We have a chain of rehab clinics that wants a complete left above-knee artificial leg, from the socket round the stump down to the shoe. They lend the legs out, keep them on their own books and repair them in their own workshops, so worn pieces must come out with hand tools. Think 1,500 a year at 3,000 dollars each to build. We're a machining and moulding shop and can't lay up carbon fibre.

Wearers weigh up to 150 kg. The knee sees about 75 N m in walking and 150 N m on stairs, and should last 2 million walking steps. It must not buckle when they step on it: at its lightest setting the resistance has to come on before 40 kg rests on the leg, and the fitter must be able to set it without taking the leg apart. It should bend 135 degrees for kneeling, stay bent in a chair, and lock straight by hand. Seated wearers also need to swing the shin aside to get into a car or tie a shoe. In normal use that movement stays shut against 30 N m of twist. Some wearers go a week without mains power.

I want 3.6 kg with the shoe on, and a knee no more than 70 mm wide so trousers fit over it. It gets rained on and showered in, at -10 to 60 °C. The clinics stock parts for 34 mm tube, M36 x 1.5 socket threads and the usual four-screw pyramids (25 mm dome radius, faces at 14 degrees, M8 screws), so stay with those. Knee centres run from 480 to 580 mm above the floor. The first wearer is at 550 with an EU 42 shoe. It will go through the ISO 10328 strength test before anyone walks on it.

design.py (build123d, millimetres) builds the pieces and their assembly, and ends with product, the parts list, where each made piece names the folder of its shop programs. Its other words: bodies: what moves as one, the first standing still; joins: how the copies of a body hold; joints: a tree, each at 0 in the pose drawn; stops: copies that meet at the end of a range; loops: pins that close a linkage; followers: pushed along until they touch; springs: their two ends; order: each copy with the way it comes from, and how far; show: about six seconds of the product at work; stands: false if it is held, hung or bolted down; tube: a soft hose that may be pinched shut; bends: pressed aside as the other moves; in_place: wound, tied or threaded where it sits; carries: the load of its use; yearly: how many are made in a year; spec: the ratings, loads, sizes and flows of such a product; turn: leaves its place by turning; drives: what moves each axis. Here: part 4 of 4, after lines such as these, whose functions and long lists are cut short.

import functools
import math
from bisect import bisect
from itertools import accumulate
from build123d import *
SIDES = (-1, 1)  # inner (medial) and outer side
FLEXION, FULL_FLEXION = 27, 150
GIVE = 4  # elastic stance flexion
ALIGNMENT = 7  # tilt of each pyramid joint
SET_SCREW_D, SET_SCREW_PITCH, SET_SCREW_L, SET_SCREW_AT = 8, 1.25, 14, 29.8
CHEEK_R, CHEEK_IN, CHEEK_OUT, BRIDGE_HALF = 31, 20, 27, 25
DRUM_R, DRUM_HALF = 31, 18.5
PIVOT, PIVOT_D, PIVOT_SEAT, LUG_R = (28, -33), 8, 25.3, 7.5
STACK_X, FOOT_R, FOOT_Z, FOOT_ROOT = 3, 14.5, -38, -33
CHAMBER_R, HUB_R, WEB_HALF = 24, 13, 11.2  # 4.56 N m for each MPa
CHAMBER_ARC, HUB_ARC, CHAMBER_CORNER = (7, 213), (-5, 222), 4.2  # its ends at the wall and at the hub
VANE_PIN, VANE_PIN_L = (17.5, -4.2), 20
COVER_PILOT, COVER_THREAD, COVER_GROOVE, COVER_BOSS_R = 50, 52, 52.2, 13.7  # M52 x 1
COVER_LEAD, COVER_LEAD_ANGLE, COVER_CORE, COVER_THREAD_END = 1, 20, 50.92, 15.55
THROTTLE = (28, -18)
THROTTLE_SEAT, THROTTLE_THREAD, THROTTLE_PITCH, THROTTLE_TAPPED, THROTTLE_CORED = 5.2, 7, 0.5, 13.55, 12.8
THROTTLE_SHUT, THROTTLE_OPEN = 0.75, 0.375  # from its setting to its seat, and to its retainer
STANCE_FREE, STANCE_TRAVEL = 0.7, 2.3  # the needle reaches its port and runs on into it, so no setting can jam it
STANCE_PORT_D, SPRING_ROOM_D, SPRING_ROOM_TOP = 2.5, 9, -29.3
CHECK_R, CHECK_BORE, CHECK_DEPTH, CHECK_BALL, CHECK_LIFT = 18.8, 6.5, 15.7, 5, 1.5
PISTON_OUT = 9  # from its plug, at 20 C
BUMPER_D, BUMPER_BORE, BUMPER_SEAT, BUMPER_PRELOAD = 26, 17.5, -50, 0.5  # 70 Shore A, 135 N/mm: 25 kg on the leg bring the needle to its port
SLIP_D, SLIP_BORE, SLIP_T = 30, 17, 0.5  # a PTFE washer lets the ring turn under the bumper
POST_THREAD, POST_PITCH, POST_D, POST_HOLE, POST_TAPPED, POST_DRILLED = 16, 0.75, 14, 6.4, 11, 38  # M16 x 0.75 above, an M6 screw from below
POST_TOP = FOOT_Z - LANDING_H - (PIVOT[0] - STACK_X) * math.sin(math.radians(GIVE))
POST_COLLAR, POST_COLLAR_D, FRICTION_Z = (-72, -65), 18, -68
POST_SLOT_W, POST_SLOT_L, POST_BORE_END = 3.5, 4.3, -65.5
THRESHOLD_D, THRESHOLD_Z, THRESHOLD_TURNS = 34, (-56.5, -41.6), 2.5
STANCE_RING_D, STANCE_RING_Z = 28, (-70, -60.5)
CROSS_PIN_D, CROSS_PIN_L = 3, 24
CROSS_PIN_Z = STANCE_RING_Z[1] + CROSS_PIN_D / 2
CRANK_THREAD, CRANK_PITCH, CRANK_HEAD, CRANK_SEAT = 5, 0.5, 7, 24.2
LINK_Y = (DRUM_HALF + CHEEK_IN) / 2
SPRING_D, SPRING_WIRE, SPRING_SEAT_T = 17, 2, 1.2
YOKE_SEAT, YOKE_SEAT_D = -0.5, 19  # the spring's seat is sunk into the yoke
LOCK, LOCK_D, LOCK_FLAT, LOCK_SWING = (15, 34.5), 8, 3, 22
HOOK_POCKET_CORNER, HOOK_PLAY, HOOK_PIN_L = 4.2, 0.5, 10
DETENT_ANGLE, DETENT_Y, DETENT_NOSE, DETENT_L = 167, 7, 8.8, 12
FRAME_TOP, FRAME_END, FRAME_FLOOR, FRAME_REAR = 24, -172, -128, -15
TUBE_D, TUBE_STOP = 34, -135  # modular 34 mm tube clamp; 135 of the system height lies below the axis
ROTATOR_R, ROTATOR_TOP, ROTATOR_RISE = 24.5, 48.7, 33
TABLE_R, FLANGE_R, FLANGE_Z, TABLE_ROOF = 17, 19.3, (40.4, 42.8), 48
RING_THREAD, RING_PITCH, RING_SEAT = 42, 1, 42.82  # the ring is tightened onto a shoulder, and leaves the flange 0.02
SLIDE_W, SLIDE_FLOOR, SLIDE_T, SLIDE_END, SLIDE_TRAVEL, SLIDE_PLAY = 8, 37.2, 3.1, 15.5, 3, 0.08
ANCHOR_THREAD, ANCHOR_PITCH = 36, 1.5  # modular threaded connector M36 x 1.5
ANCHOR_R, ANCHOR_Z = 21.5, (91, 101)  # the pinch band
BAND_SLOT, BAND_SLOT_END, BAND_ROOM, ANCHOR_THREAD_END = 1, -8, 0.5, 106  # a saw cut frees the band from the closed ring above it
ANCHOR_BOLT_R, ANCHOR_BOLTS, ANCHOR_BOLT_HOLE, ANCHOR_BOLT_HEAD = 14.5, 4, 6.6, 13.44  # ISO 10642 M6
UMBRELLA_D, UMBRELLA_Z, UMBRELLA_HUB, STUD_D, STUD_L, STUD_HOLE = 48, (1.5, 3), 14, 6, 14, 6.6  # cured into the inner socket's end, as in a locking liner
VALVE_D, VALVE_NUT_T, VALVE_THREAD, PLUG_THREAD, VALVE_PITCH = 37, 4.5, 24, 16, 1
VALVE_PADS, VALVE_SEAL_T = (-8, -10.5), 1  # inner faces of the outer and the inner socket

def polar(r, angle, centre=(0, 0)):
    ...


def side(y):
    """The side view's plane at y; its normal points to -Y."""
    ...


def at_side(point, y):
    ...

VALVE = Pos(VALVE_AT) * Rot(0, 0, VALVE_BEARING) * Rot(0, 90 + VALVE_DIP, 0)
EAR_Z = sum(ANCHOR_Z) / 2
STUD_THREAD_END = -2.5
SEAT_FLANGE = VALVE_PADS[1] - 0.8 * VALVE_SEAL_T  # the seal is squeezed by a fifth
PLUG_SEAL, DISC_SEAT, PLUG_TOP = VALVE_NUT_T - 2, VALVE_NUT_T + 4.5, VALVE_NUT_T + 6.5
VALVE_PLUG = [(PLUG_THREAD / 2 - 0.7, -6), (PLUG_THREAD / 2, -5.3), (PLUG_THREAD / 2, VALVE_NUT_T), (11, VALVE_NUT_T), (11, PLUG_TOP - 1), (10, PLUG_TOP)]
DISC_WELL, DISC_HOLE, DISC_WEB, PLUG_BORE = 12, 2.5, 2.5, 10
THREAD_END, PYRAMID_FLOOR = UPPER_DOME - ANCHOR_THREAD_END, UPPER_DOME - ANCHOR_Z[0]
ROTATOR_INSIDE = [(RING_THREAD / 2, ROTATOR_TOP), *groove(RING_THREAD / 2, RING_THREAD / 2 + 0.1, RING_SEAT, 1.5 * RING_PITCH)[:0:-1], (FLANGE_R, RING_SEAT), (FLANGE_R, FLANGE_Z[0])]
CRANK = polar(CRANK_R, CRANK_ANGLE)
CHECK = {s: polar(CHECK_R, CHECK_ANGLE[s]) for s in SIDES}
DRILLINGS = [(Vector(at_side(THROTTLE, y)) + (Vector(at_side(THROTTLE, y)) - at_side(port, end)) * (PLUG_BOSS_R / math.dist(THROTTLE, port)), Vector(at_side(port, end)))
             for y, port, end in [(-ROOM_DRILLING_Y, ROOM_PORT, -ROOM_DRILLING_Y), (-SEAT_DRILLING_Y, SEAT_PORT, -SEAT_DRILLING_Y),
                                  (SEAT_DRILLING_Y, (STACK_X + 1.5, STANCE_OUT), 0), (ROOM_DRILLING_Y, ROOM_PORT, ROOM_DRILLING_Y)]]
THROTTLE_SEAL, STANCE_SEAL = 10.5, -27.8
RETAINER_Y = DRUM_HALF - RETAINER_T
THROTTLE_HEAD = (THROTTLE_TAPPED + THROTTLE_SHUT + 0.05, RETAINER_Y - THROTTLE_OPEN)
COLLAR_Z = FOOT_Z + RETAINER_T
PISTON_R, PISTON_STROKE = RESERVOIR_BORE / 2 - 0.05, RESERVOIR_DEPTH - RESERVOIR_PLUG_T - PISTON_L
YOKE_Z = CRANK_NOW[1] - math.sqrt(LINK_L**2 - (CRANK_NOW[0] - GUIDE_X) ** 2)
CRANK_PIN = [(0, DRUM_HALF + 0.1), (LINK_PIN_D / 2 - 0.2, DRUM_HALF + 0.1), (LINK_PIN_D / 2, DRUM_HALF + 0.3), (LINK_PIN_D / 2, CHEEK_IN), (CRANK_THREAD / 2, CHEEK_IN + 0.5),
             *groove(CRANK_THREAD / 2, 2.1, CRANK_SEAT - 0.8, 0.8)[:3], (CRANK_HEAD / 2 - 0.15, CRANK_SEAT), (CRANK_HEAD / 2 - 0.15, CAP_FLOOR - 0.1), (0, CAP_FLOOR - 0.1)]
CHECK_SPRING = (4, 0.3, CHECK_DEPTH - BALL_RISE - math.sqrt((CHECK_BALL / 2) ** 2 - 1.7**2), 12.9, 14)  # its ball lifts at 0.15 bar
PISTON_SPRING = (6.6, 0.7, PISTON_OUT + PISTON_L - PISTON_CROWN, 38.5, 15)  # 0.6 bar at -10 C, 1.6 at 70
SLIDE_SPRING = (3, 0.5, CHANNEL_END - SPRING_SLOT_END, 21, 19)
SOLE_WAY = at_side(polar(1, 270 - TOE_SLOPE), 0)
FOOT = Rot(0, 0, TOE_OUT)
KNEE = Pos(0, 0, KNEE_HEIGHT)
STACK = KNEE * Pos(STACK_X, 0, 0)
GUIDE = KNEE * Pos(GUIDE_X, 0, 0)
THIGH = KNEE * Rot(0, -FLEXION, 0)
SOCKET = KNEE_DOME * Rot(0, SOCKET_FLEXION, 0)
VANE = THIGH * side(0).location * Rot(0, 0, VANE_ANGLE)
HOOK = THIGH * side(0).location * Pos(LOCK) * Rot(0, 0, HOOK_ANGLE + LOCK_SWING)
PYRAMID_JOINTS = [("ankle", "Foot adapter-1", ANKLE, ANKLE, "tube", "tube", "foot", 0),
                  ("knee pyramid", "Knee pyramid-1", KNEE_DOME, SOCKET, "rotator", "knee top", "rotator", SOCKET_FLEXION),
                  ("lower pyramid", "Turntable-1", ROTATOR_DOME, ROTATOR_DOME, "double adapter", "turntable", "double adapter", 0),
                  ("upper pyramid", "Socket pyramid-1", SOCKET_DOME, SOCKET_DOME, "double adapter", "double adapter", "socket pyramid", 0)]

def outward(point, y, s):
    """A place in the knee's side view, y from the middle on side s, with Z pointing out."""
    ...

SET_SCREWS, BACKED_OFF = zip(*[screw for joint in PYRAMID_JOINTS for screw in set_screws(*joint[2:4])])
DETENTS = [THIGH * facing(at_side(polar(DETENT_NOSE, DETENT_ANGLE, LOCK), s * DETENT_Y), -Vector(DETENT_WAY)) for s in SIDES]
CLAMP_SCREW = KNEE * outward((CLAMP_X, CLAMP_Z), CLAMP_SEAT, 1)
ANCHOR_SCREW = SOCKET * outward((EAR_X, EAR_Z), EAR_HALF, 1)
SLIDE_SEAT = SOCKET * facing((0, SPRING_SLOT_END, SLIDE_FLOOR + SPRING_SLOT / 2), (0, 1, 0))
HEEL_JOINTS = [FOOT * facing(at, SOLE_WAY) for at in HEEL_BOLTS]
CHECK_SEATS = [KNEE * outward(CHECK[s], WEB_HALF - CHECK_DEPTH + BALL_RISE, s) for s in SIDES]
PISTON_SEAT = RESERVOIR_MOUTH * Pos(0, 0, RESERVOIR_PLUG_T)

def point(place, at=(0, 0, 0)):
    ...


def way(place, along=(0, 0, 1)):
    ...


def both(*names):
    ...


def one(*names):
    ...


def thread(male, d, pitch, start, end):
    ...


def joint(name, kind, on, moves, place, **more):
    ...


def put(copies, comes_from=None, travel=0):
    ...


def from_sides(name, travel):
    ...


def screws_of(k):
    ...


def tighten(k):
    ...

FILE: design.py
def stride(flexion, give, seconds, button=0, turned=0):
    return {"move": {"knee": flexion - FLEXION, "stance flexion": give, "rotator button": button, "thigh rotation": turned}, "seconds": seconds}


UP, DOWN, BEHIND, AHEAD, INNER, OUTER = (0, 0, 1), (0, 0, -1), (-1, 0, 0), (1, 0, 0), (0, -1, 0), (0, 1, 0)
BLUE, ALLOY, STAINLESS, ACETAL = "#27428c", "aluminium 7075-T6", "stainless steel 316", "acetal (POM)"
TITANIUM = "titanium grade 5"
HARD_STAINLESS = "stainless steel 420"
POLISHED = "stainless steel"
MADE = {
    "Outer socket": ("PA12", "#4d505c plastic"), "Inner socket": ("silicone", "#b4b9b6 plastic"),
    "Valve seat": (ACETAL, "white plastic"), "Valve nut": (ACETAL, "white plastic"), "Valve plug": (ACETAL, "white plastic"),
    "Valve seal": ("silicone", "white rubber"), "Valve disc": ("silicone", "grey rubber"),
    "Anchor": (HARD_STAINLESS, "stainless steel"), "Socket pyramid": (TITANIUM, POLISHED), "Double adapter": (TITANIUM, POLISHED),
    "Rotator housing": (ALLOY, "aluminium"), "Turntable": (TITANIUM, POLISHED), "Rotator ring": ("phosphor bronze", "nickel"),
    "Rotator slide": (HARD_STAINLESS, "stainless steel"), "Rotator button": (ACETAL, "grey plastic"), "Button bezel": ("ASA", "black plastic"),
    "Knee top": (ALLOY, "aluminium"), "Knee pyramid": (TITANIUM, POLISHED), "Side cap": ("ASA", BLUE + " plastic"), "Axle": (HARD_STAINLESS, "stainless steel"),
    "Lock hook": (HARD_STAINLESS, "stainless steel"), "Lock shaft": (HARD_STAINLESS, "stainless steel"), "Lock lever": (STAINLESS, "blackened steel"), "Lever knob": (STAINLESS, "blackened steel"),
    "Drum": (TITANIUM, "titanium"), "Chamber cover": (HARD_STAINLESS, "stainless steel"), "Rotor": (HARD_STAINLESS, "stainless steel"),
    "Vane shoe": ("phosphor bronze", "bronze"), "Vane seal": ("rubber NBR", "black rubber"), "Hub ring": ("phosphor bronze", "bronze"), "Pivot pin": (HARD_STAINLESS, "stainless steel"),
    "Throttle": (STAINLESS, "stainless steel"), "Throttle cap": ("TPU", BLUE + " plastic"), "Stance valve": (HARD_STAINLESS, "stainless steel"),
    "Valve retainer": (STAINLESS, "stainless steel"), "Piston": (ACETAL, "white plastic"), "Reservoir plug": (STAINLESS, "stainless steel"),
    "Post": (ALLOY, "aluminium"), "Threshold ring": (ALLOY, "#1c1c1e anodised"), "Stance ring": (ACETAL, "black plastic"),
    "Plunger": (HARD_STAINLESS, "stainless steel"), "Bumper": ("TPU", "black rubber"), "Buffer": ("TPU", "light grey plastic"),
    "Link": (STAINLESS, "stainless steel"), "Link pin": (HARD_STAINLESS, "stainless steel"), "Yoke": (ACETAL, "black plastic"), "Spring guide": (ALLOY, "aluminium"),
    **{name + " spring": ("stainless steel 304", "stainless steel") for name in ("Extension", "Valve", "Check", "Piston", "Slide")},
    "Frame": ("aluminium 6061-T6", BLUE + " paint"), "Rear cover": ("ASA", BLUE + " plastic"), "Extension stop": ("TPU", "light grey plastic"),
    **{name: ("aluminium 5052-H32", "aluminium") for name in ("Inner bow", "Outer bow", "Cover rim", "Badge")},
    "Tube": (TITANIUM, POLISHED), "Tube receiver": (TITANIUM, POLISHED), "Foot adapter": (TITANIUM, POLISHED), "Clamp plate": (TITANIUM, "titanium"),
    "Anchor plate": (ALLOY, "aluminium"), "Umbrella": (ALLOY, "aluminium"), "Crank pin": (HARD_STAINLESS, "stainless steel"), "Heel wedge": ("foam", "grey foam"),
    "Foot shell": ("foam", "#e2b48e plastic"), "Vane cap": (ACETAL, "white plastic"), "Link bush": (ACETAL, "black plastic"),
}
THREADS = {
    "Valve seat": [thread(True, VALVE_THREAD, VALVE_PITCH, VALVE_PADS[0], VALVE_NUT_T), thread(False, PLUG_THREAD, VALVE_PITCH, SEAT_FLANGE - 2, PLUG_SEAL)],
    "Valve nut": [thread(False, VALVE_THREAD, VALVE_PITCH, 0, VALVE_NUT_T)], "Valve plug": [thread(True, PLUG_THREAD, VALVE_PITCH, VALVE_PLUG[0][1], 1)],
    "Anchor": [thread(False, ANCHOR_THREAD, ANCHOR_PITCH, ANCHOR_Z[0], ANCHOR_THREAD_END)], "Socket pyramid": [thread(True, ANCHOR_THREAD, ANCHOR_PITCH, THREAD_END, PYRAMID_FLOOR + 1)],
    "Umbrella": [thread(True, STUD_D, 1, -STUD_L, STUD_THREAD_END)],
    "Rotator housing": [thread(False, RING_THREAD, RING_PITCH, ROTATOR_INSIDE[1][1], ROTATOR_TOP)], "Rotator ring": [thread(True, RING_THREAD, RING_PITCH, RING_SEAT, ROTATOR_TOP)],
    "Knee top": [thread(False, CRANK_THREAD, CRANK_PITCH, at_side(CRANK, s * CHEEK_IN), at_side(CRANK, s * CRANK_SEAT)) for s in SIDES],
    "Crank pin": [thread(True, CRANK_THREAD, CRANK_PITCH, CHEEK_IN, CRANK_PIN[5][1])],
    "Drum": [thread(False, d, pitch, at_side(at, s * start), at_side(at, s * end)) for s in SIDES
             for d, pitch, at, start, end in ((COVER_THREAD, 1, (0, 0), COVER_THREAD_END, DRUM_HALF), (THROTTLE_THREAD, THROTTLE_PITCH, THROTTLE, THROTTLE_TAPPED, RETAINER_Y))],
    "Chamber cover": [thread(True, COVER_THREAD, 1, COVER_THREAD_END, DRUM_HALF)], "Throttle": [thread(True, THROTTLE_THREAD, THROTTLE_PITCH, *THROTTLE_HEAD)],
    "Post": [thread(True, POST_THREAD, POST_PITCH, POST_COLLAR[1] + 1.5, POST_TOP)],
    "Threshold ring": [thread(False, POST_THREAD, POST_PITCH, THRESHOLD_Z[0], BUMPER_SEAT - SLIP_T)], "Stance ring": [thread(False, POST_THREAD, POST_PITCH, POST_COLLAR[1] + 1, STANCE_RING_Z[1])],
}
# Thread locker goes on every screw, the detents, the chamber covers, the crank pins and the rotator ring
STAINLESS_PARTS = {
    "Set screw": "ISO4026 M8x14", "Heel bolt": "ISO7380 M6x30", "Blade bolt": "ISO4762 M8x25", "Clamp screw": "ISO7380 M6x20", "Anchor screw": "ISO4762 M5x14",
    "Post screw": "ISO4762 M6x16", "Lever screw": "ISO7380 M4x6", "Fill screw": "ISO4026 M5x5", "Fill ball": "BALL 4", "Check ball": "BALL 5",
    "Heel washer": "ISO7089 M6", "Heel nut": "ISO7040 M6", "Umbrella nut": "ISO7040 M6", "Anchor bolt": "ISO10642 M6x12", "Ring screw": "ISO4026 M3x3", "Pivot screw": "ISO7380 M5x6",
}
O_RINGS = {"Friction ring": "16x1.5", "Plug seal": "16x1.5", "Cover seal": "49.5x1.5", "Piston seal": "8.5x1.5", "Shaft seal": "22x1.5", "Needle seal": "3.5x1"}
SHOE, DETENT = "sports shoe, left, EU 42", "ball plunger M4 x 12, slot, stainless steel, 8.5 to 14 N"
LAMINATE, LINED = "carbon fibre and epoxy laminate", "bronze strip with sintered bronze and PTFE lining"
UNITS = {
    "Shoe outsole": {"bought": SHOE, "material": "rubber", "finish": "#55565e rubber", "grams": 100},
    "Shoe midsole": {"bought": SHOE, "material": "foam", "finish": "white plastic", "grams": 95},
    "Shoe upper": {"bought": SHOE, "material": "fabric", "finish": "#3b3b3f fabric", "grams": 100},
    "Shoe lace": {"bought": SHOE, "material": "fabric", "finish": "#f29a8c fabric", "grams": 5},
    "Sock": {"bought": "knitted sports sock, EU 42", "material": "fabric", "finish": "#2fae86 fabric", "grams": 25},
    "Toe blade": {"bought": "carbon forefoot spring for a prosthetic foot, size 26, wearers to 150 kg", "material": LAMINATE, "finish": "#232326 plastic", "grams": 180},
    "Heel blade": {"bought": "carbon heel spring for a prosthetic foot, size 26, wearers to 150 kg", "material": LAMINATE, "finish": "#232326 plastic", "grams": 79},
    "Journal bush": {"bought": "wrapped composite bush 20 x 23 x 10, ISO 3547", "material": LINED, "finish": "bronze", "grams": 8.3},
    "Glide ring": {"bought": "rotary glide ring 20 x 22 x 2.1 for an O-ring energiser, 350 bar", "material": "carbon-filled PTFE", "finish": "black plastic", "grams": 0.3, "flexible": True},
    "Pivot bush": {"bought": "flanged composite bush 8 x 10 x 9.5, flange 15", "material": LINED, "finish": "bronze", "grams": 2.9},
    "Slip washer": {"bought": "PTFE washer 17 x 30 x 0.5", "material": "PTFE", "finish": "white plastic", "grams": 0.5},
    **{name: {"bought": f"slotted spring pin ISO 8752 3 x {length}, heavy duty, stainless", "material": "stainless spring steel 301", "finish": "stainless steel",
              "grams": 0.033 * length, "flexible": True} for name, length in (("Hook pin", HOOK_PIN_L), ("Vane pin", VANE_PIN_L))},
    "Cross pin": {"bought": "centre-grooved pin ISO 8742 3 x 24, stainless", "material": "stainless steel 303", "finish": "stainless steel", "grams": 1.3},
    "Backup ring": {"bought": "POM back-up ring 50 x 52.2 x 0.7, scarf cut", "material": ACETAL, "finish": "white plastic", "grams": 0.2, "flexible": True},
    "Breather": {"bought": "porous PTFE vent plug 3 x 2, press-in", "material": "PTFE", "finish": "white plastic", "grams": 0.02},
    "Push pin": {"bought": "grooved pin ISO 8740 2 x 16, stainless", "material": "stainless steel 303", "finish": "stainless steel", "grams": 0.4},
    "Sealing plug": {"bought": "ball expander sealing plug 4 x 4, stainless, 450 bar", "material": "stainless steel 303", "finish": "stainless steel", "grams": 0.4},
    "Detent body": {"bought": DETENT, "material": "stainless steel 303", "finish": "stainless steel", "grams": 0.95, "threads": [thread(True, 4, 0.7, -DETENT_L, 0)]},
    "Detent ball": {"bought": DETENT, "material": "hardened stainless steel", "finish": "stainless steel", "grams": 0.06},
}
KNEE_AXIS = KNEE * side(0).location
SEALING_PLUGS, BOLTS_IN_SOCKET = [[f"{name}-{k + 1}" for k in range(count)] for name, count in (("Sealing plug", len(DRILLINGS)), ("Anchor bolt", ANCHOR_BOLTS))]
THROTTLE_RETAINERS, NUT_WASHERS = ["Valve retainer-2", "Valve retainer-3"], ["Heel washer-3", "Heel washer-4"]
LINK_BUSHES = {k: [f"Link bush-{2 * k - 1}", f"Link bush-{2 * k}"] for k in (1, 2)}
THROTTLES = ("extension throttle", "flexion throttle")
SHUT, OPEN = [360 * travel / THROTTLE_PITCH for travel in (-THROTTLE_SHUT, THROTTLE_OPEN)]
UNLOADED = {"stance flexion": 0}
CHECK_VALVES = ("flexion check", "extension check")
FRONT_CHAMBER, REAR_CHAMBER = [point(KNEE, at_side(polar(CHECK_R, angle), 0)) for angle in (CHAMBER_ARC[0] + 8, CHAMBER_ARC[1] - 8)]
OIL_BAR = 330  # 150 N m, with a wearer of 150 kg on stairs

product = {
    "name": "Above-knee prosthesis with a rotary hydraulic knee",
    "yearly": 1500,
    "pieces": {
        **{name: {"folder": name.lower().replace(" ", "_"), "material": material, "finish": finish, **({"threads": THREADS[name]} if name in THREADS else {})}
           for name, (material, finish) in MADE.items()},
        **{name: {"bought": size, "material": STAINLESS, "finish": "stainless steel"} for name, size in STAINLESS_PARTS.items()},
        **{name: {"bought": "ORING " + size, "material": "rubber NBR"} for name, size in O_RINGS.items()},
        **UNITS,
    },
    "bodies": {
        "shin": one("Frame", "Inner bow", "Outer bow", "Rear cover", "Cover rim", "Extension stop", "Post", "Post screw", "Friction ring", "Spring guide", "Extension spring",
                    "Pivot pin", "Pivot screw", "Bumper", "Buffer") + both("Badge"),
        "tube": one("Tube receiver", "Tube"),
        # The blades, the wedge and the shell bend under load, and are drawn unloaded
        "foot": one("Foot adapter", "Clamp plate", "Toe blade", "Heel blade", "Heel wedge", "Foot shell", "Sock", "Shoe outsole", "Shoe midsole", "Shoe upper", "Shoe lace")
                + both("Heel bolt", "Heel washer", "Heel nut", "Blade bolt") + NUT_WASHERS,
        "clamp screw": one("Clamp screw"),
        "threshold ring": one("Threshold ring", "Slip washer"),
        "stance ring": one("Stance ring"),
        "plunger": one("Plunger", "Cross pin"),
        "yoke": one("Yoke") + both("Link pin"),
        "drum": one("Drum", "Valve spring", "Valve retainer", "Piston spring", "Reservoir plug", "Breather", "Fill ball", "Fill screw") + SEALING_PLUGS + THROTTLE_RETAINERS
                + both("Pivot bush", "Chamber cover", "Cover seal", "Backup ring", "Shaft seal", "Glide ring", "Journal bush", "Hub ring", "Check spring", "Throttle cap"),
        "piston": one("Piston", "Piston seal"),
        **{name: [f"Check ball-{k}"] for k, name in enumerate(CHECK_VALVES, 1)},
        "stance valve": ["Stance valve-1", "Needle seal-3"],
        "extension throttle": ["Throttle-1", "Needle seal-1"],
        "flexion throttle": ["Throttle-2", "Needle seal-2"],
        "knee top": one("Knee top", "Rotor", "Vane pin", "Vane shoe", "Vane seal", "Vane cap", "Axle", "Knee pyramid") + both("Side cap", "Detent body", "Crank pin"),
        **{f"link {k}": [f"Link-{k}", *LINK_BUSHES[k]] for k in (1, 2)},
        "lock": one("Lock hook", "Lock shaft", "Hook pin") + both("Lock lever", "Lever screw", "Lever knob"),
        **{f"detent {k}": [f"Detent ball-{k}"] for k in (1, 2)},
        "rotator": one("Rotator housing", "Rotator ring", "Ring screw", "Button bezel", "Slide spring"),
        "rotator button": one("Rotator slide", "Push pin", "Rotator button"),
        "turntable": one("Turntable"),
        "double adapter": one("Double adapter"),
        "socket pyramid": one("Socket pyramid"),
        "anchor screw": one("Anchor screw"),
        "socket": one("Anchor", "Anchor plate", "Outer socket", "Inner socket", "Umbrella", "Umbrella nut", "Valve seat", "Valve seal", "Valve nut") + BOLTS_IN_SOCKET,
        "valve plug": one("Valve plug", "Plug seal", "Valve disc"),
        **{f"set screw {n}": [f"Set screw-{n}"] for n in range(1, len(SET_SCREWS) + 1)},
    },
    "joins": [
        ["Heel wedge-1", "Heel blade-1", "glue"], ["Foot shell-1", "Heel blade-1", "snap"],
        *[[copy, "Foot shell-1", "clamp"] for copy in one("Sock", "Shoe upper")],  # the knit's stretch and the laces hold them
        ["Breather-1", "Reservoir plug-1", "press"], ["Buffer-1", "Post-1", "press"],
        ["Tube-1", "Tube receiver-1", "press"],  # on a knurl, and bonded as well
        ["Valve disc-1", "Valve plug-1", "snap"], ["Inner socket-1", "Umbrella-1", "overmould"],
        *[[copy, "Outer socket-1", "glue"] for copy in one("Anchor", "Anchor plate")],  # the pinch band is waxed, and stays free
        *[[copy, "Frame-1", "glue"] for copy in one("Inner bow", "Outer bow", "Badge")],
        *[[copy, "Rear cover-1", "glue"] for copy in ("Cover rim-1", "Badge-2")],
        ["Rear cover-1", "Frame-1", "snap"], *[[copy, "Axle-1", "snap"] for copy in both("Side cap")],
        *[[copy, "Frame-1", "press"] for copy in one("Extension stop", "Pivot pin")],
        *[[copy, "Drum-1", "press"] for copy in one("Valve retainer", "Reservoir plug") + THROTTLE_RETAINERS + both("Pivot bush")],
        *[[cap, retainer, "press"] for cap, retainer in zip(both("Throttle cap"), THROTTLE_RETAINERS)],
        *[[copy, "Drum-1", "press"] for copy in SEALING_PLUGS],  # a ball expands each one's serrated sleeve
        *[[f"Journal bush-{k}", f"Chamber cover-{k}", "press"] for k in (1, 2)],
        *[[copy, "Axle-1", "press"] for copy in one("Knee top", "Rotor")], *[["Vane pin-1", copy, "press"] for copy in one("Rotor", "Vane shoe")],
        ["Knee pyramid-1", "Knee top-1", "press"],
        *[[copy, "Yoke-1", "press"] for copy in both("Link pin")],
        *[[copy, f"Link-{k}", "press"] for k in (1, 2) for copy in LINK_BUSHES[k]],
        *[[f"Lever knob-{k}", f"Lock lever-{k}", "press"] for k in (1, 2)],
        *[["Hook pin-1", copy, "press"] for copy in one("Lock hook", "Lock shaft")],
        *[["Push pin-1", copy, "press"] for copy in one("Rotator slide", "Rotator button")],
        ["Cross pin-1", "Plunger-1", "press"], ["Button bezel-1", "Rotator housing-1", "glue"],
    ],
    "joints": [
        joint("knee", "hinge", "drum", "knee top", KNEE_AXIS, range=[-FLEXION, FULL_FLEXION - FLEXION], after=UNLOADED, holds_by="load"),

        joint("stance flexion", "hinge", "shin", "drum", KNEE_AXIS * Pos(PIVOT), range=[0, GIVE], holds_by="load"),
        joint("tube clamp", "hinge", "shin", "tube", KNEE * Pos(0, 0, TUBE_STOP), after={"clamp screw": 180}, holds_by=["Frame-1", "Tube-1"]),  # the tube also pulls out
        joint("clamp screw", "screw", "shin", "clamp screw", CLAMP_SCREW, pitch=1, range=[0, 14 * 360], comes_out=True),
        # The pyramids' turn is only the play of slack screws. The screws' range is what alignment needs; they also come right out
        *[joint(name, "ball", near, far, place, range={"tilt": [-ALIGNMENT, ALIGNMENT], "lean": [tilt - ALIGNMENT, tilt + ALIGNMENT], "turn": [-2, 2]},
                after={f"set screw {n}": BACKED_OFF[n - 1] for n in screws_of(k)}, holds_by=[f"Set screw-{4 * k + 1}", pyramid], lifted=far == "foot")
          for k, (name, pyramid, place, _, _, near, far, tilt) in enumerate(PYRAMID_JOINTS)],
        *[joint(f"set screw {n}", "screw", PYRAMID_JOINTS[k][4], f"set screw {n}", SET_SCREWS[n - 1], pitch=SET_SCREW_PITCH, range=[0, BACKED_OFF[n - 1]])
          for k in range(len(PYRAMID_JOINTS)) for n in screws_of(k)],
        joint("socket rotation", "screw", "socket pyramid", "socket", SOCKET * Pos(0, 0, EAR_Z), pitch=ANCHOR_PITCH, range=[0, 11 * 360], comes_out=True,
              after={"anchor screw": 180}, holds_by=["Anchor-1", "Socket pyramid-1"]),
        joint("anchor screw", "screw", "socket", "anchor screw", ANCHOR_SCREW, pitch=0.8, range=[0, 18 * 360], comes_out=True),
        joint("thigh rotation", "hinge", "rotator", "turntable", SOCKET * Pos(0, 0, FLANGE_Z[0]), after={"rotator button": SLIDE_TRAVEL}, holds_by=["Rotator slide-1", "Turntable-1"]),
        joint("rotator button", "slide", "rotator", "rotator button", SLIDE_SEAT, range=[0, SLIDE_TRAVEL]),
        joint("lock", "hinge", "knee top", "lock", HOOK, range=[-LOCK_SWING, 0], after={"knee": -FLEXION, **UNLOADED}, holds_by=["Detent ball-1", "Lock hook-1"]),
        *[joint(f"detent {k}", "slide", "knee top", f"detent {k}", place, range=[-0.8, 0]) for k, place in enumerate(DETENTS, 1)],
        joint("threshold ring", "screw", "shin", "threshold ring", STACK * Pos(0, 0, BUMPER_SEAT), pitch=POST_PITCH, range=[0, 360 * THRESHOLD_TURNS], holds_by=["Bumper-1", "Slip washer-1"]),
        joint("stance ring", "screw", "shin", "stance ring", STACK * Pos(0, 0, STANCE_RING_Z[1]), pitch=POST_PITCH, range=[-180, 180], holds_by=["Friction ring-1", "Stance ring-1"]),
        joint("plunger", "slide", "shin", "plunger", STACK * Pos(0, 0, CROSS_PIN_Z), range=[s * (POST_SLOT_L - CROSS_PIN_D) / 2 for s in SIDES]),
        joint("stance valve", "slide", "drum", "stance valve", STACK * Pos(0, 0, COLLAR_Z), range=[0, STANCE_TRAVEL]),
        *[joint(name, "screw", "drum", name, KNEE * outward(THROTTLE, THROTTLE_SEAL, s), pitch=THROTTLE_PITCH, range=[SHUT, OPEN], holds_by=[f"Needle seal-{k}", "Drum-1"])
          for k, (name, s) in enumerate(zip(THROTTLES, SIDES), 1)],
        *[joint(name, "slide", "drum", name, seat, range=[0, CHECK_LIFT], holds_by="load") for name, seat in zip(CHECK_VALVES, CHECK_SEATS)],
        joint("piston", "slide", "drum", "piston", PISTON_SEAT * Pos(0, 0, PISTON_OUT), range=[-PISTON_OUT, PISTON_STROKE - PISTON_OUT], holds_by="load"),
        joint("yoke", "slide", "shin", "yoke", GUIDE * Pos(0, 0, YOKE_Z), range=[-10, 9]),
        *[joint(f"link {k}", "hinge", "knee top", f"link {k}", THIGH * outward(CRANK, LINK_Y, s)) for k, s in enumerate(SIDES, 1)],
        joint("valve plug", "screw", "socket", "valve plug", SOCKET * VALVE, pitch=VALVE_PITCH, range=[0, 11 * 360], comes_out=True, holds_by=["Plug seal-1", "Valve seat-1"]),
    ],
    "loops": [{"between": [f"link {k}", "yoke"], "at": point(GUIDE, (0, s * LINK_Y, YOKE_Z)), "axis": OUTER} for k, s in enumerate(SIDES, 1)],
    "followers": [{"joint": "plunger", "between": ["Cross pin-1", "Stance ring-1"], "toward": -1}, {"joint": "stance valve", "between": ["Stance valve-1", "Plunger-1"], "toward": -1},
                  *[{"joint": f"detent {k}", "between": [f"Detent ball-{k}", "Lock hook-1"], "toward": 1} for k in (1, 2)]],
    "stops": [{"joint": name, "at": at, "between": pair} for name, at, pair in [
        ("knee", -FLEXION, one("Knee top", "Extension stop")), ("knee", FULL_FLEXION - FLEXION, one("Knee top", "Drum")),
        ("stance flexion", 0, one("Drum", "Frame")), ("stance flexion", GIVE, one("Drum", "Post")),
        ("piston", -PISTON_OUT, one("Piston", "Reservoir plug")), ("piston", PISTON_STROKE - PISTON_OUT, one("Piston", "Drum")),
        ("rotator button", 0, one("Rotator slide", "Turntable")), ("rotator button", SLIDE_TRAVEL, one("Rotator button", "Rotator housing")),
        *[(name, at, [needle, stop]) for name, needle, retainer in zip(THROTTLES, both("Throttle"), THROTTLE_RETAINERS) for at, stop in ((SHUT, "Drum-1"), (OPEN, retainer))]]],
    "springs": [
        {"copy": "Bumper-1", "from": ["threshold ring", point(STACK, (0, 0, BUMPER_SEAT))], "to": ["drum", point(STACK, (0, 0, FOOT_Z))]},  # an elastomer spring
        {"copy": "Extension spring-1", "from": ["shin", point(GUIDE, (0, 0, FRAME_FLOOR + SPRING_SEAT_T))], "to": ["yoke", point(GUIDE, (0, 0, YOKE_Z + YOKE_SEAT))]},
        {"copy": "Valve spring-1", "from": ["drum", point(STACK, (0, 0, SPRING_ROOM_TOP))], "to": ["stance valve", point(STACK, (0, 0, COLLAR_Z + 1))]},
        *[{"copy": f"Check spring-{k}", "from": ["drum", point(KNEE, at_side(CHECK[s], s * WEB_HALF))], "to": [name, point(KNEE, at_side(CHECK[s], s * (WEB_HALF - CHECK_SPRING[2])))]}
          for k, (name, s) in enumerate(zip(CHECK_VALVES, SIDES), 1)],
        {"copy": "Piston spring-1", "from": ["drum", point(PISTON_SEAT)], "to": ["piston", point(PISTON_SEAT, (0, 0, PISTON_SPRING[2]))]},
        {"copy": "Slide spring-1", "from": ["rotator", point(SLIDE_SEAT, (0, 0, SLIDE_SPRING[2]))], "to": ["rotator button", point(SLIDE_SEAT)]},
    ],
    "bends": [one("Buffer", "Valve retainer")],
    "drives": [],  # the leg is passive: the wearer's hip swings it, and it has no motor, supply, board or cable
    "order": [
        *[{"group": f"cover {k}", "steps": [put(f"Chamber cover-{k}"), put(f"Shaft seal-{k}", (0, -s, 0), 20), put(f"Glide ring-{k}", (0, -s, 0), 20),
                                            put(f"Journal bush-{k}", (0, -s, 0), 20), put(f"Hub ring-{k}", (0, -s, 0), 10)]} for k, s in enumerate(SIDES, 1)],
        *[{"group": f"throttle {k}", "steps": [put(f"Throttle-{k}"), put(f"Needle seal-{k}", (0, -s, 0), 12)]} for k, s in enumerate(SIDES, 1)],
        {"group": "stance valve", "steps": [put("Stance valve-1"), put("Valve spring-1", UP, 20), put("Needle seal-3", UP, 12)]},
        {"group": "piston", "steps": [put("Piston-1"), put("Piston seal-1", INNER, 10)]},
        {"group": "reservoir plug", "steps": [put("Reservoir plug-1"), put("Breather-1", INNER, 10)]},
        {"group": "rotor", "steps": [put("Rotor-1"), put("Vane shoe-1", way(VANE, AHEAD), 15), put("Vane pin-1", INNER, 25), put("Vane seal-1", way(VANE, AHEAD), 15),
                                     put("Vane cap-1", way(VANE, AHEAD), 15)]},
        {"group": "hydraulic unit", "steps": [  # the oil goes in under vacuum before the fill ball; it is no piece here
            put("Drum-1"), *[put(copy, (mouth - end).normalized(), 10) for copy, (mouth, end) in zip(SEALING_PLUGS, DRILLINGS)],
            put("@piston", INNER, 40), put("Piston spring-1", INNER, 40), put("@reservoir plug", INNER, 20), *from_sides("Pivot bush", 15),
            put("@stance valve", DOWN, 25), put("Valve retainer-1", DOWN, 10), put("@throttle 1", INNER, 20), put("@throttle 2", OUTER, 20),
            *[put(copy, (0, s, 0), 10) for copy, s in zip(THROTTLE_RETAINERS, SIDES)],
            put("@rotor", INNER, 45), *from_sides("Check ball", 25), *from_sides("Check spring", 25), *from_sides("Cover seal", 15), *from_sides("Backup ring", 15),
            put("@cover 1", INNER, 20), put("@cover 2", OUTER, 20), put("Fill ball-1", BEHIND, 20), put("Fill screw-1", BEHIND, 20), *from_sides("Throttle cap", 8)]},
        {"group": "knee top", "steps": [
            put("Knee top-1"), put("Knee pyramid-1", way(THIGH, DOWN), 100), put("Lock hook-1", way(THIGH, DOWN), 80),
            put("Lock shaft-1", INNER, 60), put("Hook pin-1", way(HOOK, INNER), 80),
            *from_sides("Lock lever", 10), *from_sides("Lever knob", 10), *from_sides("Lever screw", 15), *[put([f"Detent body-{k}", f"Detent ball-{k}"], way(place, DOWN), 20) for k, place in enumerate(DETENTS, 1)]]},
        *[{"group": f"link {k}", "steps": [put(f"Link-{k}"), put(LINK_BUSHES[k], OUTER, 5)]} for k in (1, 2)],
        {"group": "yoke", "steps": [put("Yoke-1"), *from_sides("Link pin", 15), put("@link 1", INNER, 10), put("@link 2", OUTER, 10)]},
        {"group": "knee head", "steps": [put("@hydraulic unit"), put("@knee top", way(THIGH), 80), put("Axle-1", INNER, 60)]},
        {"group": "stance stack", "steps": [put("Post-1"), put("Friction ring-1", UP, 35), put("Stance ring-1", UP, 35), put("Plunger-1", UP, 28), put("Cross pin-1", INNER, 30), put("Buffer-1", UP, 15),
                                            put("Threshold ring-1", UP, 20), put("Slip washer-1", UP, 15), put("Bumper-1", UP, 15)]},
        {"group": "rear cover", "steps": [put("Rear cover-1"), put("Cover rim-1", UP, 10), put("Badge-2", BEHIND, 10)]},
        {"group": "knee", "steps": [
            put("Frame-1"), put("Spring guide-1", UP, 170), put("Extension spring-1", UP, 170), put("@yoke", UP, 140), put("@stance stack", UP, 170), put("Post screw-1", DOWN, 60),
            put("Extension stop-1", UP, 10), put("@knee head", (-1, 0, 1.4), 120), put("Pivot pin-1", INNER, 60), put("Pivot screw-1", OUTER, 15),
            *from_sides("Crank pin", 15), *from_sides("Side cap", 12),
            put("Inner bow-1", INNER, 20), put("Outer bow-1", OUTER, 20), put("Badge-1", AHEAD, 10), put("@rear cover", BEHIND, 25)]},
        {"group": "rotation adapter", "steps": [
            put("Rotator housing-1"), put("Slide spring-1", way(SOCKET), 15), put("Rotator slide-1", way(SOCKET), 15), put("Push pin-1", INNER, 20), put("Turntable-1", way(SOCKET), 15),
            put("Rotator ring-1", way(SOCKET), 30), put("Ring screw-1", OUTER, 10), put("Rotator button-1", INNER, 10), put("Button bezel-1", INNER, 12)]},
        {"group": "valve seat", "steps": [put("Valve seat-1"), put("Valve seal-1", way(SOCKET * VALVE), 20)]},
        {"group": "valve plug", "steps": [put("Valve plug-1"), put("Plug seal-1", way(SOCKET * VALVE, DOWN), 15), put("Valve disc-1", way(SOCKET * VALVE), 10)]},
        {"group": "inner socket", "steps": [put("Umbrella-1"), {"put": one("Inner socket"), "in_place": "poured"}]},
        {"group": "socket", "steps": [
            put("Outer socket-1"), put("Anchor-1", way(SOCKET, DOWN), 25), put("Anchor plate-1", way(SOCKET), 400), put(BOLTS_IN_SOCKET, way(SOCKET), 400),
            {"put": ["@inner socket"], "path": [way(SOCKET, (0, 0, STUD_L + 1)), way(SOCKET, (-44, -64, 400))]}, put("Umbrella nut-1", way(SOCKET, DOWN), 35),
            put("Socket pyramid-1", way(SOCKET, DOWN), 25), put("Anchor screw-1", OUTER, 30), {"put": ["@valve seat"], "path": [way(SOCKET * VALVE, (0, 0, -45)), way(SOCKET, (0, 0, 350))]},
            put("Valve nut-1", way(SOCKET * VALVE), 15), put("@valve plug", way(SOCKET * VALVE), 20)]},
        put("Toe blade-1"), put("Heel blade-1", way(FOOT, SOLE_WAY), 40), put(both("Heel washer"), way(FOOT, SOLE_WAY), 10), put(both("Heel bolt"), way(FOOT, SOLE_WAY), 35),
        *[put(copies, way(HEEL_JOINTS[0], DOWN), 15) for copies in (NUT_WASHERS, both("Heel nut"))], put("Heel wedge-1", way(FOOT, BEHIND), 60),
        put("Foot adapter-1", way(FOOT, AHEAD), 30), put("Clamp plate-1", way(FOOT, BEHIND), 20), put(both("Blade bolt"), way(FOOT, BEHIND), 35),
        put("Foot shell-1", DOWN, 100), put("Sock-1", UP, 150), put(one("Shoe outsole", "Shoe midsole"), DOWN, 50), {"put": one("Shoe upper", "Shoe lace"), "in_place": "tied"},  # the shoe is pulled on whole
        {"group": "tube adapter", "steps": [put("Tube receiver-1"), put("Tube-1", UP, 30)]},
        put("@tube adapter", UP, 70), *tighten(0), put("@knee", UP, 50), put("Clamp screw-1", OUTER, 40),
        put("@rotation adapter", way(SOCKET), 30), *tighten(1), put("Double adapter-1", way(SOCKET), 30), *tighten(2), put("@socket", way(SOCKET), 30), *tighten(3),
    ],
    "show": [stride(0, 0, 0.6), stride(0, GIVE, 0.4), stride(0, 0, 0.4), stride(65, 0, 0.7), stride(0, 0, 0.6), stride(0, GIVE, 0.2), stride(95, GIVE, 1),
             stride(95, 0, 0.2, SLIDE_TRAVEL), stride(95, 0, 0.7, SLIDE_TRAVEL, 90), stride(95, 0, 0.7, SLIDE_TRAVEL), stride(95, 0, 0.2), stride(FLEXION, 0, 0.9)],
    "carries": [{"on": one("Inner socket"), "newtons": 1500, "way": way(SOCKET, DOWN)}],  # a wearer of 150 kg
    "stands": False,  # it is worn, or held upright by hand
    "spec": {
        "grams": 3600,
        "loads": [{"in": "Drum-1", "bar": OIL_BAR}],
        # Each oil way is shut against the reverse stroke by its ball. Air also leaves under the valve disc, whose lift is no joint here
        "flows": [{"of": "silicone oil", "bar": OIL_BAR, "in": REAR_CHAMBER, "out": FRONT_CHAMBER, "open": {"flexion check": CHECK_LIFT, "flexion throttle": OPEN}, "shut": {"flexion check": 0}},
                  {"of": "silicone oil", "bar": 30, "in": FRONT_CHAMBER, "out": REAR_CHAMBER, "open": {"extension check": CHECK_LIFT, "extension throttle": OPEN}, "shut": {"extension check": 0}},
                  {"of": "air", "bar": 0.3, "in": point(SOCKET * VALVE, (0, 0, SEAT_FLANGE)), "out": point(SOCKET * VALVE, (DISC_WELL / 2 - 1, 0, PLUG_TOP - 0.4)),
                   "open": {"valve plug": 11 * 360}, "shut": {"valve plug": 0}}],
    },
}
